Furniture factories move finished panels from a roller conveyor into slotted racks by hand. The work is heavy and awkward, and edges get chipped. They need a six-axis handling arm, with its own stand and a clamp, that takes a panel by one edge, turns it upright, slides it into a rack and comes back. The stand straddles the existing conveyor, because there is no free floor beside it.

The factories run the arms in two or three shifts and pay for repairs themselves. Their own fitters must be able to change motors, wearing parts and lubricant without lifting the arm off its stand, and must get it back into position afterwards without measuring equipment. If power or air fails, the arm must stay where it is and the panel must stay in the clamp. The air carries fine wood dust. This is a middle-priced machine: purchase price matters, but so does a lost shift.

| Item | Target or limit |
|---|---|
| Yearly volume | 400 |
| Payload, clamp included | 90 kg |
| Reach, vertical axis to wrist centre | 2,900 mm |
| Swing about the vertical | at least a full turn, no dead sector |
| Top speed, three main axes / three wrist axes | at least 90°/s / 230°/s |
| Repeatability | ±0.1 mm |
| Panels | up to 450 × 670 mm, 12 to 30 mm thick |
| Panel edge covered by the clamp | at most 120 mm |
| Conveyor and load under the stand | 1,300 mm wide, 750 mm high |
| Stand on the floor | at most 2,200 × 1,500 mm |
| Arm without stand and clamp, one crane lift | at most 1,250 kg |
| Ends of travel, three main axes | mechanical stop at full load and speed |
| Tool interface | ISO 9409-1-125-6-M10 |
| Supply from the control cabinet | 400 V three-phase, 24 V, air at 6 bar |
| Surroundings | indoors, 5 to 40 °C |

---

**Reach first, then weight**

The largest moments come from 90 kg held at full stretch, so I fix the geometry first. The shoulder stands 350 mm in front of the vertical axis and 575 mm above the mounting face. The link arm is 1,150 mm long. The forearm is 1,400 mm long and runs 200 mm above the elbow axis, which makes √(1,400² + 200²) = 1,414 mm from elbow to wrist centre. The link arm may lean to 5° above level, so the reach is 350 + 1,150 · cos 5° + 1,414 = 2,910 mm.

I could take the elbow drive down to the shoulder and work the forearm through a parallel rod. That removes a 20 kg motor and a 43 kg reducer from the elbow: 63 × 9.81 × 1.15 = 710 Nm. I estimate 8,050 Nm at the shoulder, so the saving is under a tenth. A parallelogram also can't pass its flat position, and I want the forearm to fold back for work close to the stand. The drive stays in the elbow, which turns through 275°.

Three 10 kg wrist motors at the wrist would add 30 × 9.81 × 1.4 = 412 Nm to the elbow. Behind the elbow they help to balance the forearm, so they go there and drive through three concentric shafts.

**What each axis has to hold**

All six motors are servos with spring-closed brakes. The reducers are bought cycloidal units with their own main bearings.

The shoulder motor gives 24 Nm. Through 235:1, at 80 %, that is 4,500 Nm. Without help I would need a motor of about 43 Nm. Instead, a gas-over-oil cylinder pushes with 18 kN on a crank of the link arm. At full lean its lever is 217 mm, so it carries 3.9 kNm and leaves about 4,150 Nm for the motor. With the link arm 40° above level the lever is only 129 mm. If the forearm is still stretched out level, I estimate 4,700 Nm for the motor, slightly above its rating, so it shouldn't lift there slowly for long with a full load. That stays open: I have to work out the motor's effective torque over a working cycle, and above 24 Nm the cylinder must push harder. Resting is no strain: even without friction's help 4,700 / 235 = 20 Nm holds the arm, under the motor's 24. Its push reverses near upright, so it also helps when the arm leans back. The price is a side load: the cylinder runs 260 mm outside the middle of the reducer's bearings, which makes 4.7 kNm. Axis 1 at its peak adds an estimated 7.0, so I order these bearings for 13 kNm.

The elbow motor gives 19 × 220 × 0.8 = 3,350 Nm. I estimate a need of 3,330 Nm, so there is no room for more mass. In a room at 40 °C the barrel's air reaches 55 °C and the motor gives less, so its cycle has to be worked out too; it may need a larger motor. This decides the forearm's material. Its plain tube, 640 mm long with a 12 mm wall, weighs 8.5 kg in aluminium and 22.6 kg in iron. The extra 14 kg at 0.61 m would cost 84 Nm that I don't have. Forearm and elbow housing are A356; base, column, link arm and wrist are ductile iron.

Axis 1 carries no weight, only inertia, which I estimate at 3,150 kg m² with the rotor. Its 12,000 Nm peak would bring the arm to speed in about half a second; above its rated speed the motor gives less, so it takes somewhat longer. The wrist axes are rated at 7.6 × 100 × 0.75 = 570 Nm. That holds 90 kg at 645 mm from axis 5, or 430 mm ahead of the flange, before the tilting unit's own weight is counted.

Twelve M10 screws at 35 kN draw the forearm onto the elbow. On a ring of 160 by 70 mm the seam opens at 420 kN × 23.8 mm = 10 kNm, above the elbow's 7.8 kNm peak.

**A full turn that still ends in a stop**

A fixed stop on axis 1 costs angle. Even a bare 12° lug against a 30° dog leaves only 318°. So the dog pushes a block along a curved track in the base, 28° each way, until its damper meets a cast lug. That gives ±185° of working range.

The dampers of axes 1 and 2 are steel tubes that fold once. They stay rigid to 75 kN, then fold 55 mm at 110 kN and take 6 kJ. The drives alone press with 48 and 59 kN. At the forward end of axis 2 the load's weight can bring that to 16,150 Nm / 0.204 m = 79 kN, so a drive that pushes there at its peak could start to fold the damper. Axis 1 at full speed brings ½ × 3,150 × 1.83² = 5.3 kJ. The elbow gets a steel pin in a polyurethane sleeve. The drive's peak and the load's weight together press on it with (7.8 + 3.3) kNm / 0.24 m = 46 kN; the strength of pin and aluminium post for that is still to be calculated. The sleeve doesn't absorb a full-speed crash.

With the drive still pushing, the dampers keep only (110 − 48) kN × 55 mm = 3.4 kJ for the arm's speed on axis 1, and (110 − 79) kN × 55 mm = 1.7 kJ on axis 2. Both axes need stronger dampers, and axis 3 needs folding ones too. All must take full speed, load and the pushing drive together, on stops that bear them, and those of axis 3 may cost some of its 275°. Over the same 55 mm, axis 1 needs 48 + 5.3 / 0.055 = 144 kN instead of 110. I still have to work out the arm's energy about axis 2, whether dog, blocks, lugs, bearings and the forearm's seam stand the greater force, and where the dampers of axis 3 fit.

The dampers of axis 1 lie between base and column, where no hand gets in from outside. A window of 130 by 42 mm therefore leads to them from the connector box, behind a lid with four screws. Turned to the other end of its range, the arm pushes the block back until the spent damper lies at the window. In a hit the block bears on the base's wall, so the window is cut where the block doesn't stand then: its nearest corner is 73 mm from the middle, the window's edge 65 mm. The window still weakens the wall beside the block, so I have to check the wall's strength, for the greater force too.

**Cables, dust and grease**

Seven cables rise through an 80 mm bore in axis 1. They lie free for about 2 m, so 185° twists them by 93° a metre. At the elbow, two trunks part into plugged leads for four motors. The tool line is a cable of its own and runs outside the forearm.

Motors are sealed; the housings over them are vented. The motor in the elbow barrel has a fan: 40 m³/h carries off 200 W with a rise of 15 K. Shaft seals part greased bevels from dry belts, and every gear room has fill and drain plugs that can be reached with the motors in place.

**The clamp and the stand**

Two 32 mm cylinders with 12 mm rods pull the jaw shut: 2 × 691 mm² × 0.6 MPa = 830 N. Four pairs of padded fingers cover 105 mm of the panel. A 30 mm panel weighs about 6.2 kg, and its centre lies 122 mm beyond the pads: 7 Nm at rest, against the 41 Nm at which it would tip out of them. What an emergency stop adds, I must yet calculate. A valve that keeps its position, with a check valve, traps the air that holds the clamp shut. This air leaks slowly; if tests show that the grip fades too soon, the cylinders need rod locks.

The stand is welded from S235 tube and plate, with its mounting face at 950 mm. That leaves 847 mm under the rails and 1,480 mm between the foot plates. The robot's seat is milled after welding, since welding pulls the plate out of flat.

**Making 400 a year**

This volume pays for patterns and core boxes, but not for dies of this size. The large hollow pieces are therefore cored sand castings with milled seats. Sheet covers are laser-cut, which needs no tooling. The long shafts start as bought hardened shafting, the hollow ones with honed bores.

The turntable is built on the bench: column, reducer, dog and base. It goes onto the stand; then follow shoulder reducer, link arm, counterbalance, elbow, forearm and wrist. Motors 4 and 5 slide on slotted plates to tension their belts, seen through a window in the elbow. The wrist belts have eccentric rollers behind a small lid. After a motor change, a 6 mm gauge pin through two reamed holes sets each axis again.

**Check against the brief**

- Payload of 90 kg: not shown until both motors' cycles are worked out, then to be tested. On my estimate the elbow works at its full rating, and the shoulder slightly above its own when the link arm stands half-way up.
- Reach: met, 2,910 mm.
- Full turn: met, 370°.
- Speed: met by gearing. The slowest main axis makes 101°/s, the slowest wrist axis 260°/s. With 90 kg at full stretch it is to be tested, since the motors give less torque above their rated speed.
- Repeatability: to be tested.
- Panels: met. The jaw closes to 10 mm and opens to 35; it covers 105 mm.
- Conveyor: met, 1,480 × 847 mm clear.
- Floor: met, 1,980 × 1,340 mm over the foot plates.
- Crane lift: met, about 1,090 kg.
- Stops: missed on axes 1 and 2 while the drive pushes on; to be tested with the new dampers. The damper of axis 1 can take the arm's energy, but not a drive that goes on pushing at its peak as well. Missed on axis 3, whose sleeve only stops set-up speed.
- Tool flange and supply: met, with six M10 on a 125 mm circle, 400 V motors, 24 V brakes and valve, and cylinders at 6 bar.
- Dust, temperature, and holding on loss of power or air: to be tested.
- Service on the stand: provided for, times to be tested. Motors 2 and 3 take their brakes with them, so the arm needs a prop meanwhile, which isn't in the model yet.
- Two or three shifts: the life of reducers, bearings and belts has to be worked out.
- Volume: the processes suit 400 a year. Price: not costed.

A crash into the rear stop of axis 2 breaks the motor hood. Before release the hood must become lower, or the stop come earlier. I accept some weak spots. The dampers are scrap after one hit. Axes 4 and 6 have no mechanical stop. With this stand and clamp, the controller must narrow axes 3 and 5. The shoulder reducer's 316 mm seat has only 0.04 mm of play, so it has to be measured and recut to size; so does the spigot of motor 6's spacer. The stop blocks are reamed together with their column and aren't interchangeable. Edges where machined faces run into cast skin need deburring by hand.

The model that follows still lacks the new dampers and their stops, the prop, and the lower hood or earlier stop. I hold back its release for them.

design.py (build123d, millimetres) builds the pieces and their assembly, and ends with product, the parts list, where each made piece names the folder of its shop programs. Its other words: bodies: what moves as one, the first standing still; joins: how the copies of a body hold; joints: a tree, each at 0 in the pose drawn; loops: pins that close a linkage; couples: gears, screws, belts and cables; followers: pushed along until they touch; cables: drawn only; order: each copy with the way it comes from, and how far; show: about six seconds of the product at work; stands: false if it is held, hung or bolted down; mounted: what a wall, door or bench holds; pushed: stays until it is moved on; yearly: how many are made in a year; spec: the ratings, loads, sizes and flows of such a product; drives: what moves each axis; tools: tool points with their payload; tolerances: datums, sizes and fits that matter, by piece. Part 1 of 6:

FILE: design.py
"""Six-axis panel-handling arm, 90 kg at 2,900 mm, on its pedestal and with its edge clamp."""

import math
from collections import namedtuple
from functools import cache

from build123d import *


# ---------------------------------------------------------------- kinds of feature

# An outline is a list of corners (x, y); a third number rounds the corner, or chamfers it if negative.
# Holes enter at their plane. kind: "clear", "tap" (blind), "tap through" or "ream"; head and sink: a counterbore; fine: a plug's thread.
Holes = namedtuple("Holes", "name plane spots d depth kind head sink fine", defaults=("clear", 0, 0, False))
# A machined seat has its floor on its plane. size: a diameter or (length, width); core: the opening that is there already;
# mouth: the height of its lead-in chamfer; free: nothing stands beside it.
Seat = namedtuple("Seat", "name plane size height core mouth free", defaults=(0, 0, False))
# A ring of screws; with dowel, its first place holds a dowel instead.
Ring = namedtuple("Ring", "circle count screw start dowel", defaults=(0, False))

PITCH = {3: 0.5, 4: 0.7, 5: 0.8, 6: 1, 8: 1.25, 10: 1.5, 12: 1.75, 16: 2, 20: 2.5, 24: 3}
PLUG_PITCH = {10: 1, 12: 1.5, 16: 1.5, 24: 1.5, 30: 1.5}
PLUG = {10: (8, 14, 3), 16: (12, 21, 3), 24: (14, 29, 4)}  # DIN 908: length, collar and its height
TAPER_PLUG = {10: (8, 5), 12: (10, 6), 30: (12, 17)}  # DIN 906: length and key
CLEAR = {3: 3.4, 4: 4.5, 5: 5.5, 6: 6.6, 8: 9, 10: 11, 12: 13.5, 16: 17.5, 20: 22, 24: 25}
HEAD = {3: 5.5, 4: 7, 5: 8.5, 6: 10, 8: 13, 10: 16, 12: 18, 16: 24, 20: 30, 24: 36}
SOCKET = {3: 2.5, 4: 3, 5: 4, 6: 5, 8: 6, 10: 8, 12: 10, 16: 14, 20: 17, 24: 19}
STOCK = 3  # on the machined faces of castings
LEAD = 0.8  # lead-in chamfer of seats and spigots
EDGE_BREAK = 0.4  # of cut edges that a hand meets
PLAY = 0.04  # off the diameter of a spigot that slides into an H7 seat
WIDE_PLAY = 0.16  # in a wide seat, whose size scatters more
SHANK_TIGHT = 0.02  # by which a diamond pin's shank or a stop block's dowel (p6) is tight in its hole
SEATED = 0.01  # by which a ball bearing's ring is tight on its shaft (k5) and in its seat (M6)
TIGHT = 0.04  # on the diameter of a small spigot that is pressed in; large ones take up to twice this
CORNER = 10.5  # of milled pockets
POINT, HSS_POINT = 0.182, 0.3  # the cones of 140 and 118 degree drills, in diameters
BUFFER, BUFFER_NOSE, BUFFER_STUD, BUFFER_UP = (30, 90), 30, (10, 12), 19  # a crash damper: diameter and length, its nose's radius, its stud, its axis above the block's foot
OVERRUN = 2  # degrees from the end of a range to its buffer
LOW = (Align.CENTER, Align.CENTER, Align.MIN)
HIGH = (Align.CENTER, Align.CENTER, Align.MAX)
X, Y, Z = Vector(1, 0, 0), Vector(0, 1, 0), Vector(0, 0, 1)


def facing(way, x=0, y=0, z=0):
    """The plane through a point that looks along a main axis."""
    return Plane((x, y, z), x_dir=Y if abs(way.X) else X, z_dir=way)


def polar(radius, angle):
    return radius * math.cos(math.radians(angle)), radius * math.sin(math.radians(angle))


def radial(radius, angle, z):
    """The plane that looks outward from the z axis, with its x along that axis."""
    return Plane((*polar(radius, angle), z), x_dir=Z, z_dir=(*polar(1, angle), 0))


def around(ring):
    return [polar(ring.circle / 2, ring.start + 360 * k / ring.count) for k in range(ring.dowel, ring.count)]


def dowel_spot(ring):
    """In the ring's first place, or else between its first two screws."""
    return polar(ring.circle / 2, ring.start + (0 if ring.dowel else 180 / ring.count))


def from_below(spots):
    return [(x, -y) for x, y in spots]


def dowel_holes(plane, spots, d, half=None):
    """Each takes half of a dowel, which as a rule is two diameters long."""
    return Holes("dowel holes", plane, spots, d, (half or d) + 1, "ream")


def gauge_hole(plane, depth, spot=(0, 0)):
    return Holes("gauge hole", plane, [spot], GAUGE_D, depth, "ream")


def grid(xs, ys):
    return tuple((x, y) for x in xs for y in ys)


def both(size):
    return -size / 2, size / 2


def oblong(x0, x1, y0, y1, edge=0):
    return [(x0, y0, edge), (x1, y0, edge), (x1, y1, edge), (x0, y1, edge)]


def outline(corners, plane=Plane.XY):
    with BuildSketch(plane) as sketch:
        Polygon(*[corner[:2] for corner in corners], align=None)
        for x, y, edge in [corner for corner in corners if corner[2:] and corner[2]]:
            vertex = sketch.vertices().sort_by_distance((x, y, 0))[0]
            if edge > 0:
                fillet(vertex, edge)
            else:
                chamfer(vertex, -edge)
    return sketch.sketch


def turn(profile, plane=Plane.XY, mode=Mode.ADD):
    """Revolves an outline of (radius, height) about the plane's normal."""
    revolve(outline(profile, Plane(plane.origin, plane.x_dir, -plane.y_dir)), Axis(plane.origin, plane.z_dir), mode=mode)


def slab(corners, plane, thickness, mode=Mode.ADD):
    extrude(outline(corners, plane), thickness, dir=plane.z_dir, mode=mode)


def arc_bar(section, middle, half, mode=Mode.ADD):
    """Revolves an outline of (radius, height) about z, to both sides of an angle."""
    start = Vector(polar(1, middle - half))
    revolve(outline(section, Plane((0, 0, 0), start, start.cross(Z))), Axis.Z, 2 * half, mode=mode)


def stadium(length, width, plane=Plane.XY):
    with BuildSketch(plane) as sketch:
        if length > width:
            SlotOverall(length, width)
        else:
            Circle(width / 2)
    return sketch.sketch


def buffer_studs(radius, angle):
    """In the ends of a curved block, so that the buffers' noses reach the angle to each side."""
    line = radius - 3
    tangent = angle - math.degrees(math.asin(BUFFER_NOSE / line))
    ends = [Rot(0, 0, side * tangent) * facing(side * Y, line, side * (BUFFER_NOSE - BUFFER[1]), BUFFER_UP).location for side in (1, -1)]
    return [Holes("buffer stud", Plane(end), [(0, 0)], BUFFER_STUD[0], BUFFER_STUD[1] + 3, "tap") for end in ends]


def blend(radius):
    """Rounds the corners where the last feature meets the casting."""
    fillet(edges(Select.NEW), radius)


def break_rims():
    """Chamfers the upper and the lower rim of a plate."""
    levels = edges().group_by(Axis.Z)
    chamfer(levels[0] + levels[-1], EDGE_BREAK)


def pitch_of(holes):
    return (PLUG_PITCH if holes.fine else PITCH).get(holes.d, 0)


def hole_profile(holes):
    r, depth = holes.d / 2, holes.depth
    mouth = [(0, 1), (holes.head / 2, 1), (holes.head / 2, -holes.sink), (r, -holes.sink)] if holes.head else [(0, 1), (r, 1)]
    if holes.kind == "tap":
        core, drilled = holes.d - pitch_of(holes), depth + 2 * pitch_of(holes)
        return mouth + [(r, -depth), (core / 2, -depth), (core / 2, -drilled), (0, -drilled - POINT * core)]
    return mouth + [(r, -depth), (0, -depth - HSS_POINT * holes.d)] if holes.kind == "ream" else mouth + [(r, -depth - 1), (0, -depth - 1)]


def hole_solid(holes):
    with BuildPart() as hole:
        turn(hole_profile(holes))
    return hole.part


def machine(*features):
    """Cuts seats and holes from the part that is being built."""
    for feature in features:
        if isinstance(feature, Holes):
            hole = hole_solid(feature)
            with Locations(*[feature.plane.location * Pos(*spot) for spot in feature.spots]):
                add(hole, mode=Mode.SUBTRACT)
        elif isinstance(feature.size, tuple):
            slab(oblong(*both(feature.size[0]), *both(feature.size[1]), CORNER), feature.plane, feature.height, Mode.SUBTRACT)
        else:
            r, mouth, top = feature.size / 2, feature.mouth, feature.height
            wall = [(r, mouth - LEAD), (r + LEAD + 0.2, mouth + 0.2), (0, mouth + 0.2)] if mouth else [(r, top), (0, top)]
            turn([(0, 0), (r, 0), *wall], feature.plane, Mode.SUBTRACT)


@cache
def turned(*profile):
    with BuildPart() as piece:
        turn(profile)
    return piece.part


# ---------------------------------------------------------------- axes and pose

DECK = 950  # the mounting face above the floor
SHOULDER_OUT, SHOULDER_UP = 350, 575
LINK_LENGTH = 1150
ELBOW_OFFSET = 200  # axis 4 above axis 3
FOREARM_LENGTH = 1400  # axis 3 to the wrist centre
FLANGE_OUT = 215  # wrist centre to the tool flange
POSE = {"axis 1": 25, "axis 2": -32.5, "axis 3": 88, "axis 4": 20, "axis 5": -104, "axis 6": 58}
RANGE = {"axis 1": (-185, 185), "axis 2": (-140, -5), "axis 3": (-120, 155), "axis 4": (-350, 350), "axis 5": (-125, 125), "axis 6": (-350, 350)}
# Mastering: at these angles a gauge pin passes through a reamed hole into its mate across the joint; all that carries such a hole is dowelled
GAUGE_D, MASTERED = 6, {"axis 1": 90, "axis 2": -90, "axis 3": 90, "axis 4": 0, "axis 5": 0, "axis 6": 0}

SHOULDER = facing(Y, SHOULDER_OUT, 0, SHOULDER_UP)  # axis 2, in the column
ELBOW = facing(Y, z=-ELBOW_OFFSET)  # axis 3, in the elbow housing
LINK_TOP = facing(Z, LINK_LENGTH)  # axis 3, in the link arm
ALONG = facing(X)  # axis 4 in elbow housing and wrist body, axis 6 in the tilting housing

BASE = Pos(0, 0, DECK)
COLUMN = BASE * Rot(0, 0, POSE["axis 1"] - 90)
LINK = COLUMN * SHOULDER.location * Rot(0, 0, POSE["axis 2"])
ARM = LINK * LINK_TOP.location * Rot(0, 0, POSE["axis 3"]) * ELBOW.location.inverse()
WRIST = ARM * Pos(FOREARM_LENGTH, 0, 0) * Rot(POSE["axis 4"], 0, 0)
TILT = WRIST * Rot(0, 0, POSE["axis 5"])
HAND = TILT * Pos(FLANGE_OUT, 0, 0) * Rot(POSE["axis 6"], 0, 0)

# ---------------------------------------------------------------- motors and reducers, as bought

# AC servos with brake and resolver: the flange's face on z = 0, the shaft along +z
Motor = namedtuple("Motor", "frame pilot screws flange shaft reach key stator brake length kw rpm kg aside", defaults=(0,))  # rpm: rated, highest; aside: of its sockets
MAIN_MOTOR = Motor(180, 114.3, Ring(200, 4, 12, 45), 18, 35, 79, (10, 3), 165, 215, 245, 5, (2000, 4000), 24)  # axes 1 and 2
ELBOW_MOTOR = MAIN_MOTOR._replace(stator=120, brake=165, length=195, kw=4, kg=20, aside=-12)
WRIST_MOTOR = Motor(130, 110, Ring(145, 4, 8, 45), 12, 22, 50, (6, 2.5), 140, 182, 205, 2, (2500, 5000), 10)
# Keyed round sockets, with a finger's room between the plugs' nuts: their place across the brake, their thread, and the plug's body and its length from the socket's face
Socket = namedtuple("Socket", "place thread body length")
MOTOR_SOCKETS = {"Power plug": Socket(-23, 23, 26, 68), "Resolver plug": Socket(25, 17, 20, 48)}
ANGLED_PLUGS, PLUG_KNEE, PLUG_LEG = {name: f"Angled {name.lower()}" for name in MOTOR_SOCKETS}, 38, 52  # on motor 1, under the hood
SOCKET_PLATE, SOCKET_HIGH, PLUG_NUT = (76, 30, 4), 12, 7
TERMINAL_COVER = (62, 16)  # wide, high

# Cycloidal reducers with their own main bearings: the input's side on z = 0, the output's face at z = length; kg: case, carrier, input
Reducer = namedtuple("Reducer", "ratio outside body output length flange case_screws output_screws hub bore kg")
REDUCER_1 = Reducer(55, 520, 456, 400, 120, (10, 55), Ring(490, 16, 12, -11.25), Ring(330, 16, 16, 0, True), 170, 100, (42, 66, 15))
REDUCER_2 = Reducer(235, 370, 316, 280, 140, (55, 90), Ring(344, 16, 12), Ring(230, 16, 16, 0, True), 70, MAIN_MOTOR.shaft + PLAY, (21, 41, 2.7))
REDUCER_3 = Reducer(220, 296, 250, 220, 125, (60, 85), Ring(274, 16, 10), Ring(180, 24, 12, 0, True), 64, MAIN_MOTOR.shaft + PLAY, (19, 22, 1.9))
REDUCER_4 = Reducer(100, 228, 194, 186, 69, (8, 67), Ring(210, 12, 8), Ring(170, 24, 8, -97.5), 60, 35.01, (8.2, 7.3, 0.9))
REDUCER_5 = Reducer(100, 190, 150, 104, 64, (10, 26), Ring(172, 12, 8, 15), Ring(84, 16, 8, 0, True), 36, 12.02, (4.2, 3, 0.36))
REDUCER_6 = Reducer(100, 214, 132, 124, 62, (27, 60), Ring(156, 12, 8, 15), Ring(98, 16, 8, 11.25, True), 40, 20.02, (7.2, 3, 0.36))
# Each gear room is filled and drained from outside, with the motors in place: those of reducers 1, 2 and 5 through their castings, the others through their cases
CASE_PORTS = {REDUCER_3: (11.25, 191.25), REDUCER_4: (75, 195), REDUCER_6: (210, 330)}
INPUT_SEAL, INPUT_SEALS_AT = (50, 65, 8), (-9, 46)  # reducer 4 is shut toward the forearm and toward the wrist
REDUCER_1_HUB = 60  # the hollow input stands out this far, for the centre gear
REDUCER_1_PLATE = 12  # a plate of this thickness closes its case toward the gear chamber
REDUCER_3_PLATE = 20  # its case carries the motor on a plate of this thickness
SHOULDER_TILTING = 13


def bolt_holes(name, plane, ring, depth, head=0, sink=0):
    return Holes(name, plane, around(ring), CLEAR[ring.screw], depth, "clear", head, sink)


def tapped(name, plane, ring, depth, kind="tap"):
    return Holes(name, plane, around(ring), ring.screw, depth, kind)


# ---------------------------------------------------------------- cables and their grommets

POWER_TRUNK_D, SIGNAL_TRUNK_D, TOOL_LINE_D = 26, 16, 22  # the arm's three lines
MAIN_LEAD_D, WRIST_LEAD_D, RESOLVER_LEAD_D = 14, 11, 7
# Split rubber grommets grip the cables where they pass a wall; their openings let the plugs through. bores: diameter, x, y
Grommet = namedtuple("Grommet", "length width bores")
MOTOR_GROMMET = Grommet(40, 40, ((MAIN_LEAD_D, -6, 0), (RESOLVER_LEAD_D, 9, 0)))
PLUG_WINDOW_DOWN = 16
PLUG_GROMMET = Grommet(104, 74, tuple((socket.body - 0.8, socket.place + ELBOW_MOTOR.aside + PLUG_WINDOW_DOWN, 0) for socket in MOTOR_SOCKETS.values()))  # closes round the plugs, once they are locked
LINE_GROMMET = Grommet(84, 36, ((SIGNAL_TRUNK_D, -28, 0), (TOOL_LINE_D, -5, 0), (POWER_TRUNK_D, 23, 0)))
LEAD_GROMMET = Grommet(84, 30, ((WRIST_LEAD_D, -31, 0), (MAIN_LEAD_D, -16, 0), (WRIST_LEAD_D, -1, 0), (WRIST_LEAD_D, 12, 0), (SIGNAL_TRUNK_D, 28, 0)))
EDGE_GROMMET = Grommet(130, 100, ())
GROMMET_DEEP, GROMMET_RIM = 16, 3

# ---------------------------------------------------------------- base

FOOT, FOOT_HIGH, FOOT_CORNER, BOLT_SEAT = 630, 30, 50, 26
FOOT_BOLTS = grid(both(510), both(510))
FOOT_DOWELS, FOOT_DOWEL_D = [(-295, 160), (295, -160)], 16  # a round dowel and a diamond pin
FOOT_PIN_PLAY = 0.15  # off the diamond head, since base and pedestal are reamed apart
BASE_NECK = [(0, 10), (307, 10), (302, 83, 3), (297, 87), (295, 135, 3), (291, 139), (288, 197, 5), (0, 197)]
WELL_FLOOR, TRACK_FLOOR, TRACK_RADIUS, TRACK_WIDE, TRACK_PLAY = 87, 83, 251, 44, 0.4
BASE_WELL = [(0, 96), (226, 96, 2), (226.5, WELL_FLOOR, 1), (275, WELL_FLOOR, 1), (277.5, 210), (0, 210)]
# The trailing stop of axis 1: a dog under reducer 1 meets the tang of a block that lies in the well, and pushes it on until a buffer meets a lug.
# The dog then lies over the block's tail and keeps it from tipping, and the well's wall backs it
DOG_ANGLE, TANG_ANGLE, DRAG_ANGLE, TRACK_LUG_ANGLE = 15, 6, 32, 6  # from the middle to the faces that meet
DRAG_AT, DRAG_HIGH, DOG_HIGH = 90, 38, 32
DRAG_TRAVEL = RANGE["axis 1"][1] + OVERRUN - 180 + DOG_ANGLE + TANG_ANGLE
TRACK_ANGLE = DRAG_TRAVEL + DRAG_ANGLE
BASE_FLOOR = (62, 90)  # its underside, and the seat of reducer 1
PANEL_Y, PANEL_WIDE, PANEL_HIGH = 470, 300, 165  # the connector box at the back
PANEL_FACE = Plane((0, PANEL_Y, PANEL_HIGH / 2 + 2), x_dir=-X, z_dir=Y)
PANEL_SPOTS = grid(both(280), (-60, 0, 60))
# The box is wired, and its board plugged in or changed, from above with the panel in place
BOX_LID, BOX_OPENING, BOX_LID_SEAT, BOX_LID_SPOTS = (290, 154, 3), (246, 128), facing(Z, 0, 392, PANEL_HIGH - STOCK), grid(both(272), (-50, 0, 50))
# Bare spot faces bond the earth bar to the base, and the base by a strap to the pedestal
EARTH_BAR, EARTH_BAR_SEAT, EARTH_BAR_SPOTS = (12, 90, 14), facing(Z, 70, BOX_LID_SEAT.origin.Y, 20), grid((0,), both(76))
EARTH_EAR, TABLE_EARTH = facing(Z, PANEL_WIDE / 2 + 36, 400, 20), (330, 400)
GUIDE_TUBE_D = 90
ZERO_LUG_ANGLE, ZERO_GAUGE_AT = 6, 185
BASE_DRAINS = Holes("leak drains", facing(Z, z=WELL_FLOOR), around(Ring(480, 9, 8, 10)), 9, WELL_FLOOR - BASE_FLOOR[0])
SUMP_AT, SUMP_D, SUMP_PORT = 186, 14, radial(302.5, 0, 72)  # reducer 1 drains through its carrier and the floor
CABLE_WAY, CABLE_WAY_SEAT, CABLE_FRAME_SPOTS = (116, 42), facing(Y, -45, 302, 39), grid(both(132), both(32))
# The buffers of axis 1 are changed from the connector box; in a hit the drag block bears on the wall beside this window
BUFFER_WINDOW, BUFFER_LID, BUFFER_LID_SEAT, BUFFER_LID_SPOTS = (130, 42), (164, 58, 3), facing(Y, 0, 302, 109), grid(both(148), both(30))
BASE_JIG_HOLES = [
    dowel_holes(facing(Z, z=BASE_FLOOR[1]), [dowel_spot(REDUCER_1.output_screws)], REDUCER_1.output_screws.screw),
    Holes("sump plug", SUMP_PORT, [(0, 0)], 12, 13, "tap", fine=True),
    Holes("sump drain", SUMP_PORT, [(0, 0)], 10, SUMP_PORT.origin.X - SUMP_AT),
    Holes("sump", facing(Z, SUMP_AT, 0, BASE_FLOOR[1]), [(0, 0)], SUMP_D, 20, "ream"),
    Holes("cable frame screws", CABLE_WAY_SEAT, CABLE_FRAME_SPOTS, 5, 10, "tap"),
    Holes("buffer lid screws", BUFFER_LID_SEAT, BUFFER_LID_SPOTS, 5, 11, "tap"),
    gauge_hole(radial(289, ZERO_LUG_ANGLE + MASTERED["axis 1"] - 90, ZERO_GAUGE_AT), 7),
]
BASE_BOLTS = Holes("foot bolts", facing(Z, z=BOLT_SEAT), FOOT_BOLTS, CLEAR[24], BOLT_SEAT)
BASE_CARRIER_SCREWS = bolt_holes("carrier screws", facing(-Z, z=BASE_FLOOR[0]), REDUCER_1.output_screws, BASE_FLOOR[1] - BASE_FLOOR[0], 28, 2)
BASE_FEATURES = [
    Seat("mounting face", facing(-Z, y=80), (FOOT + 20, FOOT + 180), STOCK, 440, free=True),
    Seat("drain notch", facing(-Z, 0, 15 - FOOT / 2, 8), (65, 70), 8),
    Holes("dowel holes", facing(-Z), from_below(FOOT_DOWELS), FOOT_DOWEL_D, 21, "ream"),
    BASE_CARRIER_SCREWS,
    Seat("seat of reducer 1", facing(Z, z=BASE_FLOOR[1]), REDUCER_1.output + WIDE_PLAY, 6, 80, 6),
    Seat("seat of the guide tube", facing(Z, z=BASE_FLOOR[0] + 4), GUIDE_TUBE_D, 24, 80, 24),
    *[Seat("bolt seat", facing(Z, x, y, BOLT_SEAT), 56, 7) for x, y in FOOT_BOLTS],
    BASE_BOLTS,
    Seat("panel face", PANEL_FACE, (PANEL_WIDE + 20, PANEL_HIGH + 30), STOCK, free=True),
    Holes("panel screws", PANEL_FACE, PANEL_SPOTS, 6, 12, "tap"),
    Seat("lid face", BOX_LID_SEAT.shift_origin(BOX_LID_SEAT.origin + 10 * Y), (PANEL_WIDE + 30, BOX_LID[1] + 26), STOCK),
    Holes("lid screws", BOX_LID_SEAT, BOX_LID_SPOTS, 5, 11, "tap"),
    Seat("seat of the earth bar", EARTH_BAR_SEAT, (24, EARTH_BAR[1] + 6), STOCK),
    Holes("earth bar screws", EARTH_BAR_SEAT, EARTH_BAR_SPOTS, 6, 13, "tap"),
    Seat("seat of the strap", EARTH_EAR.shift_origin(EARTH_EAR.origin + 10 * X), (42, 50), STOCK),
    Holes("strap screw", EARTH_EAR, [(0, 0)], 8, EARTH_EAR.origin.Z, "tap through"),
]


@cache
def base_skin():
    with BuildPart() as skin:
        extrude(outline(oblong(*both(FOOT), *both(FOOT), FOOT_CORNER), facing(Z, z=-STOCK)), FOOT_HIGH + STOCK, taper=3)
        fillet(skin.edges().group_by(Axis.Z)[-1], 5)
        loft([outline(oblong(*both(size), *both(size), corner), facing(Z, z=z)) for z, size, corner in ((25, 608, 45), (180, 480, 140))])  # corner buttresses
        blend(14)
        for x, y in FOOT_BOLTS:
            turn([(0, 0), (44, 0, 8), (50, 160), (0, 160)], facing(Z, x, y, FOOT_HIGH + 2), Mode.SUBTRACT)
        turn(BASE_NECK)
        blend(8)
        slab([(-PANEL_WIDE / 2 - 4, -STOCK), (PANEL_WIDE / 2 + 4, -STOCK), (PANEL_WIDE / 2, PANEL_HIGH, 12), (-PANEL_WIDE / 2, PANEL_HIGH, 12)], facing(-Y, y=PANEL_Y + STOCK), 240)
        blend(8)
        extrude(outline(oblong(-44, 14, *both(32), 8), EARTH_EAR.offset(-EARTH_EAR.origin.Z - STOCK)), EARTH_EAR.origin.Z + 2 * STOCK, taper=3)
    return skin.part


@cache
def base_room():
    with BuildPart() as room:
        slab(oblong(-130, 130, 14, PANEL_HIGH - 14, 8), facing(-Y, y=PANEL_Y + 20), PANEL_Y + 20 - CABLE_WAY_SEAT.origin.Y)
        slab(oblong(*both(BOX_OPENING[0]), *both(BOX_OPENING[1]), 8), BOX_LID_SEAT.offset(-24), 40)
        slab(oblong(*both(16), *both(EARTH_BAR[1]), 6), EARTH_BAR_SEAT.offset(-10), 10 + STOCK, Mode.SUBTRACT)
        slab(oblong(*both(CABLE_WAY[0]), *both(CABLE_WAY[1]), 8), CABLE_WAY_SEAT.offset(-72), 90)
        slab(oblong(*both(BUFFER_WINDOW[0]), *both(BUFFER_WINDOW[1]), 8), BUFFER_LID_SEAT.offset(-45), 60)
        turn([(0, -20), (283, -20), (279, BASE_FLOOR[0], 12), (0, BASE_FLOOR[0])])
        turn(oblong(0, 41, 40, 120))
        turn(BASE_WELL)
        for side in (-1, 1):
            arc_bar(oblong(231, 280, TRACK_FLOOR - 1, TRACK_FLOOR + DRAG_HIGH), DRAG_AT + side * (TRACK_ANGLE + TRACK_LUG_ANGLE), TRACK_LUG_ANGLE, Mode.SUBTRACT)
    return room.part


def track_outline():
    """The milled groove that guides the drag block."""
    with BuildSketch(facing(Z, z=TRACK_FLOOR)) as track:
        Circle(TRACK_RADIUS + TRACK_WIDE / 2)
        Circle(TRACK_RADIUS - TRACK_WIDE / 2, mode=Mode.SUBTRACT)
        Polygon((0, 0), *[polar(FOOT, DRAG_AT + side * (TRACK_ANGLE - 0.1)) for side in (-1, 1)], align=None, mode=Mode.INTERSECT)
        fillet(track.vertices(), CORNER)
    return track.sketch


def make_base():
    with BuildPart() as base:
        add(base_skin())
        add(base_room(), mode=Mode.SUBTRACT)
        extrude(track_outline(), WELL_FLOOR - TRACK_FLOOR, dir=Z, mode=Mode.SUBTRACT)
        machine(*BASE_FEATURES, BASE_DRAINS, *BASE_JIG_HOLES)
    return base.part


TRACK = [TRACK_RADIUS + side for side in both(TRACK_WIDE - TRACK_PLAY)]
DRAG_ENDS = buffer_studs(TRACK_RADIUS, DRAG_ANGLE)
# The tang ends just under the flange of reducer 1, which keeps the block in its track; the flange's screw heads pass through a groove in it.
TANG_PLAY, TANG_GROOVE, TANG_GROOVE_DEEP = 0.3, [REDUCER_1.case_screws.circle / 2 + side for side in both(21)], 14
TANG_HIGH = BASE_FLOOR[1] + REDUCER_1.length - REDUCER_1.flange[1] - TRACK_FLOOR - TANG_PLAY
DOG_SCREWS = Holes("screws", facing(Z, z=DOG_HIGH), around(REDUCER_1.case_screws)[:2], CLEAR[12], DOG_HIGH, "clear", 20, 17)
DOG_DOWEL = dowel_holes(facing(-Z), [(REDUCER_1.case_screws.circle / 2, 0)], 20)  # one, between the screws, so that any dog fits any reducer; hardened: it shears at 280 kN, 2.5 times the buffer's force
DOWEL_TIGHT = 0.03  # p6, in the dog; both holes of a dowel are blind


def make_drag_block():
    with BuildPart() as block:
        arc_bar(oblong(*TRACK, 0, DRAG_HIGH), 0, DRAG_ANGLE)
        for end in DRAG_ENDS:
            split(bisect_by=end.plane, keep=Keep.BOTTOM)
        arc_bar(oblong(*TRACK, DRAG_HIGH, TANG_HIGH), 0, TANG_ANGLE)
        turn(oblong(*TANG_GROOVE, TANG_HIGH - TANG_GROOVE_DEEP, TANG_HIGH), Plane.XY.rotated((0, 0, 180)), Mode.SUBTRACT)
        machine(*DRAG_ENDS)
    return block.part


def make_stop_dog():
    with BuildPart() as dog:
        arc_bar(oblong(*TRACK, 0, DOG_HIGH), 0, DOG_ANGLE)
        machine(DOG_SCREWS, DOG_DOWEL)
    return dog.part


# ---------------------------------------------------------------- column

COLUMN_UNDER, COLUMN_DECK, COLUMN_RIM = 200, 345, 296
COLUMN_DISC = [(0, COLUMN_UNDER - STOCK), (COLUMN_RIM, COLUMN_UNDER - STOCK), (COLUMN_RIM, 225), (292, 227), (292, 231), (COLUMN_RIM, 233), (COLUMN_RIM, 272, 6), (268, 281, 10), (222, 341, 14), (0, 341)]
RIM_RECESS, RIM_RECESS_ENDS = [(300, 222), (282, 228, 4), (282, 250, 4), (300, 256)], [(144, -68), (310, -68), (310, -310), (152, -310)]
COLUMN_CHAMBER = [(0, 180), (224, 180), (224, 262, 20), (180, 318, 20), (0, 318)]
RING_RADIUS, RING_FACE, MOTOR_2_FACE, REDUCER_2_BACK = 230, 65, -15, 10  # along axis 2
SHOULDER_RING = [(0, MOTOR_2_FACE - STOCK), (172, MOTOR_2_FACE - STOCK, 3), (178, -50, 10), (RING_RADIUS - 3, -50, 32), (RING_RADIUS, 0), (RING_RADIUS - 2, RING_FACE + STOCK), (0, RING_FACE + STOCK)]
TOWER = (-60, 190, 58, 690)  # back, front, half width, top: the cables rise in it
MODULE, PINION_TEETH, CENTRE_TEETH = 3, 24, 96
MOTOR_1_ANGLE = 160
MOTOR_1_AT = polar(MODULE * (PINION_TEETH + CENTRE_TEETH) / 2, MOTOR_1_ANGLE)
MOTOR_1_SEAT = facing(Z, *MOTOR_1_AT, COLUMN_DECK)
MOTOR_2_SEAT = facing(-Y, SHOULDER_OUT, MOTOR_2_FACE, SHOULDER_UP)
HOOD_SEAT = facing(Z, -181, 98, COLUMN_DECK)
JUNCTION_SEAT = facing(-Y, 30, -62, 565)
BALANCE_FACE, BALANCE_PIN_D, BALANCE_PIN_DEEP = 305, 40, 75
BALANCE_PIVOT = facing(Y, -250, BALANCE_FACE, 285)
GRILLE_SEAT = Plane(Rot(0, 0, -44) * Pos(234, 0, 313) * Rot(0, 60, 0) * Rot(0, 0, 90))
GRILLE_SPOTS = grid(both(120), (-10,))
ROUND_PAD = Plane(Rot(0, 0, 28) * Pos(252, 0, 302) * Rot(0, 52, 0))  # on the disc's shoulder, beside the cheek
ZERO_LUG_SEAT = radial(COLUMN_RIM, ZERO_LUG_ANGLE, 211)
ZERO_LUG_SPOTS, ZERO_LUG_DOWELS = [(0, 0)], grid((0,), both(28))
DRAIN_SEAT = facing(Y, 115, 300, 232)  # its way passes between two case screws of reducer 1
FILL_SEAT, HARNESS_EXIT, MOTOR_1_EXIT = facing(Z, -95, 175, COLUMN_DECK), facing(Y, 36, TOWER[2], 560), facing(-X, TOWER[0], 0, 620)
RING_PORTS = [Plane(SHOULDER.location * radial(RING_RADIUS - 0.5, angle, 18).location) for angle in (-35, 65)]  # fill and drain of reducer 2
# A lug on the link arm meets a buffer on a stop block just past each end of axis 2; two hardened dowels and three screws hold a block against 160 kN
STOP_RADIUS, STOP_WIDE, STOP_HIGH, STOP_DOWEL_LONG = 207, 40, 36, 36
LUG_ANGLE, STOP_ANGLE = 9, 46  # lug and block: from the middle to the faces that meet
STOP_SCREW_ANGLES, STOP_DOWEL_ANGLES, STOP_GAUGE = (-8, 0, 8), both(30), (221, 4)
STOPS_AT = [end + side * (LUG_ANGLE + OVERRUN + STOP_ANGLE) for end, side in zip(RANGE["axis 2"], (-1, 1))]
TUBE_SEAL = (GUIDE_TUBE_D, 110, 12)
SHOULDER_GAUGE = polar(STOP_GAUGE[0], STOPS_AT[1] + STOP_GAUGE[1] - MASTERED["axis 2"])  # in the link arm

# Box housings: length, width, height, the flange's width, and the screws' places
Housing = namedtuple("Housing", "length width height flange spots")
HOOD = Housing(232, 300, 365, 340, grid(both(120), both(322)))
MOTOR_COVER = Housing(272, 212, 272, 252, grid(both(110), both(234)))
JUNCTION_BOX = Housing(150, 156, 195, 196, grid(both(60), both(178)))
TERMINAL_BOX = Housing(46, 124, 190, 164, grid((0,), both(146)))
HOUSING_WALL, HOUSING_FLANGE = 5, 10
LEDGE_STOCK, LEDGE_OUT = 1.5, 4  # the screws' heads bear on a milled ledge, which begins this far from the wall

ZERO_DOWELS = dowel_holes(ZERO_LUG_SEAT, ZERO_LUG_DOWELS, 6)
STOP_DOWELS = dowel_holes(SHOULDER.offset(RING_FACE), [polar(STOP_RADIUS, stop + angle) for stop in STOPS_AT for angle in STOP_DOWEL_ANGLES], 12, STOP_DOWEL_LONG / 2)
COLUMN_JIG_HOLES = [
    Holes("fixture holes", facing(-Z, z=COLUMN_UNDER - STOCK), [polar(273, angle) for angle in (-100, -40, 20, 70, 100, 145)], 9, 85),
    Holes("grille screws", GRILLE_SEAT, GRILLE_SPOTS, 5, 9, "tap"),
    Holes("zero lug screws", ZERO_LUG_SEAT, ZERO_LUG_SPOTS, 6, 14, "tap"),
    ZERO_DOWELS,
]
MOTOR_2_PILOT = Seat("pilot of motor 2", MOTOR_2_SEAT.offset(-24), MAIN_MOTOR.pilot, 24, 106, 24)  # in line with that of reducer 2 within 0.02
COLUMN_FEATURES = [
    Seat("underside", facing(-Z, z=COLUMN_UNDER), 2 * COLUMN_RIM + 10, STOCK, 440, free=True),
    Seat("pilot of reducer 1", facing(-Z, z=COLUMN_UNDER + 12), REDUCER_1.body + WIDE_PLAY, 12, 446, 12),
    Seat("seat of the tube seal", facing(-Z, z=330), TUBE_SEAL[1], 12, 94, 12),
    tapped("case screws of reducer 1", facing(-Z, z=COLUMN_UNDER), REDUCER_1.case_screws, 24),
    Seat("shoulder face", SHOULDER.offset(RING_FACE), 2 * RING_RADIUS + 4, STOCK, 300, free=True),
    Seat("pilot of reducer 2", SHOULDER.offset(RING_FACE - 22), REDUCER_2.body, 22, 308, 22),
    tapped("case screws of reducer 2", SHOULDER.offset(RING_FACE), REDUCER_2.case_screws, 24),
    Holes("stop block screws", SHOULDER.offset(RING_FACE), [polar(STOP_RADIUS, stop + angle) for stop in STOPS_AT for angle in STOP_SCREW_ANGLES], 16, 24, "tap"),
    STOP_DOWELS,
    *[Holes("plug of reducer 2", port, [(0, 0)], 30, 15, "tap", fine=True) for port in RING_PORTS],
    *[Holes("way to reducer 2", port, [(0, 0)], 14, 70) for port in RING_PORTS],
    Seat("pivot boss", BALANCE_PIVOT, 90, STOCK, free=True),
    Seat("seat of the pivot pin", BALANCE_PIVOT.offset(-BALANCE_PIN_DEEP), BALANCE_PIN_D, BALANCE_PIN_DEEP, 0, BALANCE_PIN_DEEP),
    Holes("pin screw", BALANCE_PIVOT.offset(-BALANCE_PIN_DEEP), [(0, 0)], 16, 28, "tap"),
    Seat("drain boss", DRAIN_SEAT, 60, STOCK, free=True),
    Holes("drain plug", DRAIN_SEAT, [(0, 0)], 16, 16, "tap", fine=True),
    Holes("drain", DRAIN_SEAT, [(0, 0)], 14, 126),
    Seat("face of motor 2", MOTOR_2_SEAT, 336, STOCK, 100),
    tapped("screws of motor 2", MOTOR_2_SEAT, MAIN_MOTOR.screws, 22, "tap through"),
    Holes("motor cover screws", MOTOR_2_SEAT, MOTOR_COVER.spots, 6, 12, "tap"),
    Seat("junction box face", JUNCTION_SEAT, (JUNCTION_BOX.length + 14, JUNCTION_BOX.flange + 14), STOCK, 90, free=True),
    Holes("junction box screws", JUNCTION_SEAT, JUNCTION_BOX.spots, 6, 12, "tap"),
    Seat("deck", HOOD_SEAT, (HOOD.length + 2, HOOD.flange + 14), STOCK),
    Seat("pilot of motor 1", MOTOR_1_SEAT.offset(-30), MAIN_MOTOR.pilot, 30, 90, 30),
    tapped("screws of motor 1", MOTOR_1_SEAT, MAIN_MOTOR.screws, 20),
    Holes("fill plug", FILL_SEAT, [(0, 0)], 16, 16, "tap", fine=True),
    Holes("grease way", FILL_SEAT, [(0, 0)], 14, 64),
    Holes("hood screws", HOOD_SEAT, HOOD.spots, 6, 12, "tap"),
]


def pillow(corners, low, high, edge, draft=2):
    """A side outline (x, z), drawn out to both sides of y = 0 with draft, its rims rounded."""
    with BuildPart() as body:
        for way, reach in ((-Y, -low), (Y, high)):
            extrude(outline([(x, -way.Y * z, *rest) for x, z, *rest in corners], facing(way)), reach, taper=draft)
        faces = body.faces().sort_by(Axis.Y)
        fillet(faces[0].edges() + faces[-1].edges(), edge)
    return body.part


@cache
def column_skin():
    back, front, half, top = TOWER
    with BuildPart() as skin:
        turn(COLUMN_DISC)
        with BuildPart(mode=Mode.SUBTRACT):
            turn(RIM_RECESS)
            slab(RIM_RECESS_ENDS, Plane.XY, COLUMN_DECK, Mode.INTERSECT)
        slab(oblong(-130, 130, -34, 80), GRILLE_SEAT, 40, Mode.SUBTRACT)
        add(pillow([(60, 262, 30), (280, 240, 40), (330, 310, 120), (505, 415, 30), (420, 640, 60), (270, 778, 60), (60, 660, 30)], -34, 54, 22))  # the cheek that carries the ring
        blend(8)
        add(pillow(oblong(back, front, 270, top, 45), -half, half, 24))
        blend(8)
        turn(oblong(0, 180, -80, MOTOR_2_FACE), SHOULDER, Mode.SUBTRACT)
        turn(SHOULDER_RING, SHOULDER)
        extrude(outline(oblong(*both(JUNCTION_BOX.length + 6), *both(JUNCTION_BOX.flange + 6), 20), JUNCTION_SEAT.offset(-24)), 24 + STOCK, taper=3)
        blend(4)
        slab(oblong(*both(HOOD.length), *both(HOOD.flange + 6), 30), HOOD_SEAT.offset(-26), 26 + STOCK)
        blend(4)
        turn([(0, -BALANCE_FACE + 40), (44, -BALANCE_FACE + 40), (37, STOCK), (0, STOCK)], BALANCE_PIVOT)
        slab(oblong(*both(64), 120, 270, 8), facing(Z, BALANCE_PIVOT.origin.X, 0, BALANCE_PIVOT.origin.Z), 45)  # web between that boss and the deck
        turn([(0, -70), (27, -70), (24, STOCK), (0, STOCK)], DRAIN_SEAT)
        loft([outline(oblong(-130 - wide, -130 + wide, low, high, 9), facing(-Y, y=y)) for y, wide, low, high in ((-140, 62, 262, 338), (-245, 44, 268, 335), (-298, 22, 310, 333))], ruled=True)  # lifting horn
        turn([(0, -12), (30, -12), (27, 4, 2), (0, 4)], ROUND_PAD)
    return skin.part


@cache
def column_room():
    back, _, half, top = TOWER
    with BuildPart() as room:
        slab([(90, 366), (110, 344), (196, 344, 10), (250, 284, 14), (284, 292, 14), (322, 336, 20), (400, 378), (400, 500), (330, 700), (255, 745, 20), (90, 650)], facing(-Y, y=36), 52)  # in the cheek
        turn([(0, -40), (192, -40), (192, 22, 4), (218, 26, 4), (224, 60), (0, 60)], SHOULDER, Mode.SUBTRACT)
        turn(COLUMN_CHAMBER)
        turn([(0, -105), (46, -105, 8), (46, 20), (0, 20)], MOTOR_1_SEAT)
        turn(oblong(0, 48, 300, 336))
        turn(oblong(0, 40, 330, 380))
        slab(oblong(back + 15, 105, 360, top - 18, 32), facing(-Y, y=half - 16), 2 * (half - 16))
        slab(oblong(-52, 52, -55, 55, 20), JUNCTION_SEAT.offset(-30), 50)
        extrude(stadium(*LINE_GROMMET[:2], HARNESS_EXIT.offset(-28)), 50)
        extrude(stadium(*MOTOR_GROMMET[:2], MOTOR_1_EXIT.offset(-30)), 50)
        turn([(0, -40), (54, -40), (54, REDUCER_2_BACK - 3), (161, REDUCER_2_BACK - 3, 3), (161, RING_FACE - 21), (155, RING_FACE - 18), (155, RING_FACE + 20), (0, RING_FACE + 20)], SHOULDER)
    return room.part


def make_column():
    with BuildPart() as column:
        add(column_skin())
        add(column_room(), mode=Mode.SUBTRACT)
        machine(*COLUMN_FEATURES, MOTOR_2_PILOT, *COLUMN_JIG_HOLES)
    return column.part


def flange_length(housing):
    return max(40, 2 * housing.spots[-1][0] + 28)


def housing_screws(housing):
    return Holes("flange screws", facing(Z, z=HOUSING_FLANGE), housing.spots, CLEAR[6], HOUSING_FLANGE)


JUNCTION_EXIT = Holes("grommet hole", facing(X, 72, 10, 143), [(0, 0)], MOTOR_GROMMET.width, 8)
HOUSING_SLOTS = {
    HOOD: (radial(HOOD.length / 2, 0, 0).shift_origin((HOOD.length / 2, -HOOD_SEAT.origin.Y, 0)), 36, 295),
    MOTOR_COVER: (radial(MOTOR_COVER.length / 2, 180, 0), 82, 214),
    TERMINAL_BOX: (radial(TERMINAL_BOX.width / 2, 90, 0), 26, 172),  # the distributor's sockets look out here
}
HOOD_BROW, HOOD_BROW_SECTION = [(-60, 280), (0, 365), (80, 430, 55), (122, 400, 14), (128, 280)], [(29, 270), (41, 270), (37.5, 430), (32.5, 430)]  # set about 70 back from the edge, to clear the link arm at its rear stop
HOUSING_HOLES = {  # air passes each motor from below to above
    JUNCTION_BOX: [JUNCTION_EXIT],
    HOOD: [Holes("vents", facing(-X, -HOOD.length / 2), grid(range(-90, 91, 20), (-40, -60, -260, -280)), 10, 16)],
    MOTOR_COVER: [
        Holes("lower vents", facing(-Y, y=-MOTOR_COVER.width / 2), grid(range(-90, 91, 20), (60, 80)), 10, 12),
        Holes("upper vents", facing(-X, -MOTOR_COVER.length / 2), grid((53, 68), range(-230, -49, 20)), 10, 14),
    ],
}


@cache
def housing_body(housing, wall=0):
    """The outside of a box housing with its machining stock, or with a wall the room in it; the wall thickens toward the flange, from where it is fed."""
    swell = 0.7 * wall
    length, width = housing.length - 2 * (wall + swell), housing.width - 2 * (wall + swell)
    bevel, draft = max(9, min(housing.length, housing.width) / 8) - 0.6 * (wall + swell), 1.5 - math.degrees(swell / housing.height)
    with BuildPart() as body:
        extrude(outline(oblong(*both(length), *both(width), 0 if housing is HOOD else -bevel), facing(Z, z=-STOCK)), housing.height + STOCK - wall, taper=draft)
        if housing is HOOD:
            fillet(body.edges().group_by(Axis.Z)[-1].sort_by(Axis.Y)[-1], 70 - wall)
            fillet([edge for side in (0, -1) for edge in body.faces().sort_by(Axis.X)[side].edges() if edge.center().Z > 0] + [body.edges().filter_by(Axis.X).group_by(Axis.Z)[-1].sort_by(Axis.Y)[0]], 22 - wall)
        else:
            chamfer(body.edges().group_by(Axis.Z)[-1], 0.6 * bevel - wall / 4)
            fillet([edge for edge in body.edges() if edge.center().Z > 0], bevel / 5)
        if not wall:
            extrude(outline(oblong(*both(flange_length(housing)), *both(housing.flange), 10), facing(Z, z=-STOCK)), HOUSING_FLANGE + STOCK + LEDGE_STOCK, taper=3)
            blend(3)
        if housing is HOOD and not wall:
            with BuildPart():
                slab(HOOD_BROW, facing(X), HOOD.length)
                slab(HOOD_BROW_SECTION, facing(-Y, y=HOOD.width / 2), HOOD.width, Mode.INTERSECT)
        if wall and housing in HOUSING_SLOTS:
            foot, wide, reach = HOUSING_SLOTS[housing]
            slab([(-STOCK, -wide / 2), (reach, -wide / 2, 12), (reach, wide / 2, 12), (-STOCK, wide / 2)], foot.offset(-20), 24)
    return body.part


def make_housing(housing):
    with BuildPart() as box:
        add(housing_body(housing))
        add(housing_body(housing, HOUSING_WALL), mode=Mode.SUBTRACT)
        split(bisect_by=Plane.XY)
        for angle in (0, 180):
            ledge = oblong(*both(flange_length(housing)), housing.width / 2 + LEDGE_OUT, housing.flange / 2)
            slab(ledge, facing(Z, z=HOUSING_FLANGE).rotated((0, 0, angle)), 2 * LEDGE_STOCK, Mode.SUBTRACT)
        machine(housing_screws(housing), *HOUSING_HOLES.get(housing, []))
    return box.part


def make_hood():
    return make_housing(HOOD)


def make_motor_cover():
    return make_housing(MOTOR_COVER)


def make_junction_box():
    return make_housing(JUNCTION_BOX)


def make_terminal_box():
    return make_housing(TERMINAL_BOX)


# ---------------------------------------------------------------- link arm: x along it, y toward its front, z along axes 2 and 3

LINK_PARTING, LINK_WALL, LINK_EDGE = 165, 15, 24
# x, back, front, inner side, outer side
LINK_ROWS = [(30, -170, 185, 120, 246), (185, -152, 190, 110, 252), (340, -148, 172, 76, 258), (495, -152, 150, 68, 250), (650, -154, 132, 92, 234), (805, -140, 121, 122, 218), (960, -124, 118, 129, 205), (1115, -118, 118, 130, 200)]
SHOULDER_HUB = [(0, 104), (202, 104, 8), (205, LINK_PARTING), (201, 256, 30), (150, 257), (147, 260 + STOCK), (0, 260 + STOCK)]
ELBOW_HUB = [(0, 124), (136, 124, 3), (137.5, LINK_PARTING), (136, 204 + STOCK), (0, 204 + STOCK)]
SHOULDER_HUB_FACE, ELBOW_HUB_FACE = 260, 204
LINK_SEAT = REDUCER_2_BACK + REDUCER_2.length  # both reducers' outputs bear here
BALANCE_CRANK, BALANCE_KN = facing(Z, *polar(260, 55), BALANCE_FACE), 18
CRANK_EAR = [(-10, 150), (150, 280, 55), (330, 150)]  # spreads the crank's load along the front wall

LINK_INLET = facing(Z, 410, -45, 261)
LINK_OUTLET, LINK_CLIP_SEAT = Plane((890, 128, LINK_PARTING), -X, Y), facing(Z, 280, -45, 254)
SHOULDER_COVER_SCREWS, ELBOW_COVER_SCREWS = Ring(280, 8, 5), Ring(238, 6, 6, 50)
LINK_SHOULDER_SCREWS = bolt_holes("output screws of reducer 2", facing(Z, z=177), REDUCER_2.output_screws, 177 - LINK_SEAT, 28, 2)
LINK_ELBOW_SCREWS = bolt_holes("output screws of reducer 3", LINK_TOP.offset(170), REDUCER_3.output_screws, 170 - LINK_SEAT, 22, 2)
LINK_FIXTURE_HOLES = Holes("fixture holes", facing(Z, z=177), grid([hub + x for hub in (0, LINK_LENGTH) for x in both(70)], both(70)), 9, 177 - LINK_SEAT)
STOP_PIN_RADIUS, STOP_PIN_ANGLE, ELBOW_GAUGE_RADIUS = 240, 16.5, 166  # on the elbow housing
ELBOW_GAUGE = Vector(polar(ELBOW_GAUGE_RADIUS, MASTERED["axis 3"] - STOP_PIN_ANGLE))
GAUGE_EARS = [(Plane((*SHOULDER_GAUGE, LINK_PARTING), SHOULDER_GAUGE, Z), 57), (Plane(LINK_TOP.offset(LINK_PARTING).origin + ELBOW_GAUGE, ELBOW_GAUGE, Z), 41)]  # root and depth
GAUGE_EAR_TOP = 3
LINK_JIG_HOLES = [
    dowel_holes(facing(-Z, z=LINK_SEAT), [dowel_spot(REDUCER_2.output_screws)], REDUCER_2.output_screws.screw),
    dowel_holes(facing(-Z, LINK_LENGTH, 0, LINK_SEAT), [dowel_spot(REDUCER_3.output_screws)], REDUCER_3.output_screws.screw),
    *[gauge_hole(root.offset(GAUGE_EAR_TOP), GAUGE_EAR_TOP + deep + 2) for root, deep in GAUGE_EARS],
    Holes("pin screw", BALANCE_CRANK.offset(-BALANCE_PIN_DEEP), [(0, 0)], 16, 28, "tap"),
]
LINK_FEATURES = [
    Seat("seat of reducer 2", facing(-Z, z=LINK_SEAT), REDUCER_2.output + WIDE_PLAY, 6, 164, 6),
    Seat("seat of reducer 3", facing(-Z, LINK_LENGTH, 0, LINK_SEAT), REDUCER_3.output + WIDE_PLAY, 6, 124, 6),
    Seat("shoulder cover face", facing(Z, z=SHOULDER_HUB_FACE), 298, STOCK, 256),
    Seat("elbow cover face", LINK_TOP.offset(ELBOW_HUB_FACE), 280, STOCK, 200),
    Seat("crank boss", BALANCE_CRANK, 86, STOCK, free=True),
    Seat("seat of the crank pin", BALANCE_CRANK.offset(-BALANCE_PIN_DEEP), BALANCE_PIN_D, BALANCE_PIN_DEEP, 0, BALANCE_PIN_DEEP),
    Seat("clip seat", LINK_CLIP_SEAT, 32, 5),
    Holes("clip stud", LINK_CLIP_SEAT, [(0, 0)], 8, 13, "tap through"),
    LINK_SHOULDER_SCREWS,
    LINK_ELBOW_SCREWS,
    tapped("shoulder cover screws", facing(Z, z=SHOULDER_HUB_FACE), SHOULDER_COVER_SCREWS, 10),
    tapped("elbow cover screws", LINK_TOP.offset(ELBOW_HUB_FACE), ELBOW_COVER_SCREWS, 10),
]


def link_beam(wall=0):
    def section(x, back, front, inner, outer):
        edge, lean = LINK_EDGE - wall, math.tan(math.radians(2))
        side = [((LINK_PARTING - inner) * lean, inner + wall, edge), (0, LINK_PARTING, 0), ((outer - LINK_PARTING) * lean, outer - wall, edge)]
        return outline([(front - wall - draft, z, r) for draft, z, r in side] + [(back + wall + draft, z, r) for draft, z, r in side[::-1]], facing(X, x))

    with BuildPart() as beam:
        loft([section(*row) for row in LINK_ROWS])
    return beam.part


@cache
def link_skin():
    with BuildPart() as skin:
        add(link_beam())
        turn(SHOULDER_HUB, Plane.XY.rotated((0, 0, 180)))
        blend(14)
        turn(ELBOW_HUB, LINK_TOP)
        blend(14)
        with BuildPart():
            extrude(outline(CRANK_EAR[::-1], facing(Z, z=LINK_PARTING)), 48, dir=Z, taper=2)
            extrude(outline([(x, -y, *edge) for x, y, *edge in CRANK_EAR], facing(-Z, z=LINK_PARTING)), 8, dir=-Z, taper=2)
        turn([(0, LINK_PARTING), (41, LINK_PARTING), (37, BALANCE_FACE + STOCK), (0, BALANCE_FACE + STOCK)], BALANCE_CRANK.offset(-BALANCE_FACE))
        extrude(stadium(LINE_GROMMET.length + 18, LINE_GROMMET.width + 18, LINK_OUTLET), -22)
        extrude(stadium(EDGE_GROMMET.length + 24, EDGE_GROMMET.width + 24, LINK_INLET.offset(-16)), 16, taper=8)
        for root, deep in GAUGE_EARS:
            for over, reach in ((0, GAUGE_EAR_TOP), (180, deep)):
                extrude(stadium(56, 28, Plane(root.location * Pos(-14, 0) * Rot(over, 0, 0))), reach, taper=1.5)
        lug = [(*polar(STOP_RADIUS + out, side * LUG_ANGLE), 3) for out, side in ((-12, -1), (20, -1), (20, 1), (-12, 1))]
        extrude(outline(lug, facing(-Z, z=125)), 56, taper=1.5)  # meets the buffers of axis 2
        turn([(0, 90), (189, 90), (187, 116, 3), (164, 116, 3), (162, LINK_SEAT - 6, 3), (88, LINK_SEAT - 6), (84, LINK_SEAT + 8, 4), (0, LINK_SEAT + 8)], mode=Mode.SUBTRACT)
        turn([(0, 110), (129.5, 110), (128, LINK_SEAT - 6, 2), (68, LINK_SEAT - 6), (64, LINK_SEAT + 6, 4), (0, LINK_SEAT + 6)], LINK_TOP, Mode.SUBTRACT)
    return skin.part


@cache
def link_room():
    with BuildPart() as room:
        add(link_beam(LINK_WALL))
        turn(oblong(0, 204, 50, 177), Plane.XY.rotated((0, 0, 180)), Mode.SUBTRACT)
        turn(oblong(0, 142, 50, 170), LINK_TOP, Mode.SUBTRACT)
        turn([(0, 177), (186, 177, 8), (184, 241, 18), (132, 241), (132, 280), (0, 280)], Plane.XY.rotated((0, 0, 180)))
        turn([(0, 170), (108, 170, 4), (108, 225), (0, 225)], LINK_TOP)
        extrude(stadium(*EDGE_GROMMET[:2], LINK_INLET.offset(-40)), 60)
        extrude(stadium(*LINE_GROMMET[:2], LINK_OUTLET.offset(-45)), 65)
    return room.part


def make_link_arm():
    with BuildPart() as link:
        add(link_skin())
        add(link_room(), mode=Mode.SUBTRACT)
        machine(*LINK_FEATURES, LINK_FIXTURE_HOLES, *LINK_JIG_HOLES)
    return link.part


# ---------------------------------------------------------------- elbow housing: x along axis 4, y along axis 3

MOTOR_PITCH = 135
MOTOR_SEATS = {6: facing(-X, -115), 5: facing(-X, -63, -MOTOR_PITCH), 4: facing(-X, -29, -2 * MOTOR_PITCH)}  # stepped, a plane for each belt
MOTOR_WALL, WING_TIP = 18, Plane((-14, -348, 0), z_dir=(*polar(1, -52), 0))
# Motors 4 and 5 sit on slotted plates, which slide 2.5 each way to fit and tighten the belts
SLIDE_PLATE, SLIDE_SPOTS, SLIDE_TRAVEL, SLIDE_WALL = (130, 158, 10), grid(both(104), both(143)), 5, 16
SLIDE_SEATS = {axis: MOTOR_SEATS[axis].offset(-SLIDE_PLATE[2]) for axis in (5, 4)}
SLIDE_PLATE_FEATURES = [Seat("pilot of the motor", facing(Z, z=-1), WRIST_MOTOR.pilot, SLIDE_PLATE[2] + 1, 104, SLIDE_PLATE[2] + 1), tapped("motor screws", facing(Z, z=SLIDE_PLATE[2]), WRIST_MOTOR.screws, SLIDE_PLATE[2], "tap through")]
# Both belts go over their motors' pulleys, and are measured, through a window in the wing's front
WING_SEAT, WING_RIM = ALONG.offset(50), 13
WING_PAD = [(-316, -50, 20), (-232, -50, 20), (-196, -14, 20), (-138, -14, 20), (-138, 56, 20), (-316, 56, 20)]
WING_COVER_SPOTS = [(-305, -39), (-241, -43), (-149, -3), (-149, 45), (-227, 49.5), (-305, 45)]
# Motor 6 stands on a spacer, so that its shaft ends flush with its coupling hub
MOTOR_SPACER, MOTOR_SPIGOT = 20, 4
MOTOR_SPACER_FEATURES = [
    Seat("pilot of the motor", facing(Z, z=MOTOR_SPACER - MOTOR_SPIGOT - 1), WRIST_MOTOR.pilot, MOTOR_SPIGOT + 1, 0, MOTOR_SPIGOT + 1),
    Seat("way of the coupling", facing(Z, z=-MOTOR_SPIGOT - 0.2), 50, MOTOR_SPACER - 0.8),
    bolt_holes("motor screws", facing(Z, z=MOTOR_SPACER), WRIST_MOTOR.screws, MOTOR_SPACER),
]
BARREL_FACE = LINK_SEAT - REDUCER_3.length + REDUCER_3.flange[0]
BARREL_END, BARREL_END_RADIUS = -194, 132
BARREL_LID, BARREL_LID_SPOTS = facing(-Y, 0, BARREL_END, -ELBOW_OFFSET), [polar(124, angle) for angle in range(150, 391, 60)]  # motor 3 comes out here
BARREL = [(0, BARREL_END - STOCK), (BARREL_END_RADIUS, BARREL_END - STOCK), (150, 0), (148, BARREL_FACE + STOCK), (0, BARREL_FACE + STOCK)]
# Twelve screws at 35 kN draw the forearm against a bulkhead from within: the seam stays shut up to 10 kN m, and the peak of axis 3 brings 6.8
SEAM, BULKHEAD, FOREARM_CLOCK = 205, 170, 165
SEAM_FACE = Plane(ALONG.offset(SEAM).location * Rot(0, 0, FOREARM_CLOCK))
SEAM_SCREWS, SEAM_DOWELS, SEAM_PILOT = Ring(90, 12, 10), grid(both(132), (0,)), 70
ELBOW_NECK = [(0, -60), (118, -60), (118, -14), (114, -12), (114, -8), (120, -6, 2), (120, 58, 14), (92, 66, 14), (80, SEAM + STOCK), (0, SEAM + STOCK)]
LIFTING_THREAD = Holes("lifting thread", facing(Z, 150, 0, 92), [(0, 0)], 12, 27, "tap through", 20, 11)
ELBOW_INLET, SPLITTER_D = facing(X, 104, -168, -72), 68
# At the barrel's back the leads come out, motor 3 is plugged in, and a fan blows 40 m3/h round that motor, whose 200 W warm the air by 15 K
BARREL_BACK, MOTOR_3_SOCKETS_AT = -146, LINK_SEAT - REDUCER_3.length - REDUCER_3_PLATE - (ELBOW_MOTOR.stator + ELBOW_MOTOR.brake) / 2
LEAD_OUTLET = facing(-X, BARREL_BACK, MOTOR_3_SOCKETS_AT, -140)
PLUG_INLET = Plane((BARREL_BACK, MOTOR_3_SOCKETS_AT, -ELBOW_OFFSET - PLUG_WINDOW_DOWN), Z, -X)
FAN, FAN_SPOTS, FAN_SEAT = (80, 76, 25), grid(both(71.5), both(71.5)), facing(-X, BARREL_BACK, -46, -ELBOW_OFFSET)  # frame, air way, depth
BARREL_VENTS = Holes("vents", Plane(ELBOW.location * radial(146, 50, -110).location), grid(range(-50, 51, 20), range(-36, 37, 18)), 11, 36)
TERMINAL_SEAT, DISTRIBUTOR_SPOTS = facing(-X, -115, 92), grid((0,), (-42, -20))
STOP_PIN_SEAT, ELBOW_GAUGE_SEAT = (Plane(ELBOW.location * Pos(*polar(radius, -STOP_PIN_ANGLE), 122)) for radius in (STOP_PIN_RADIUS, ELBOW_GAUGE_RADIUS))
STOP_PIN_HOLE = Seat("seat of the stop pin", STOP_PIN_SEAT.offset(-90), 40, 90, 0, 90)
SEAM_DOWEL_HOLES = dowel_holes(SEAM_FACE, SEAM_DOWELS, 12)
ELBOW_JIG_HOLES = [LIFTING_THREAD, BARREL_VENTS, Holes("wing cover screws", WING_SEAT, WING_COVER_SPOTS, 5, 11, "tap"), Holes("lid screws", BARREL_LID, BARREL_LID_SPOTS, 5, 10, "tap"), *[Holes("slide screws", seat, SLIDE_SPOTS, 6, 12, "tap") for seat in SLIDE_SEATS.values()]]
MOTOR_POCKETS = [
    Seat("face of slide 5", SLIDE_SEATS[5].shift_origin(SLIDE_SEATS[5].origin - 10 * Y), (MOTOR_PITCH + 21, SLIDE_PLATE[1] + 2), 66),
    Seat("face of slide 4", SLIDE_SEATS[4].shift_origin(SLIDE_SEATS[4].origin - 15 * Y), (MOTOR_PITCH + 31, 210), 62),
]
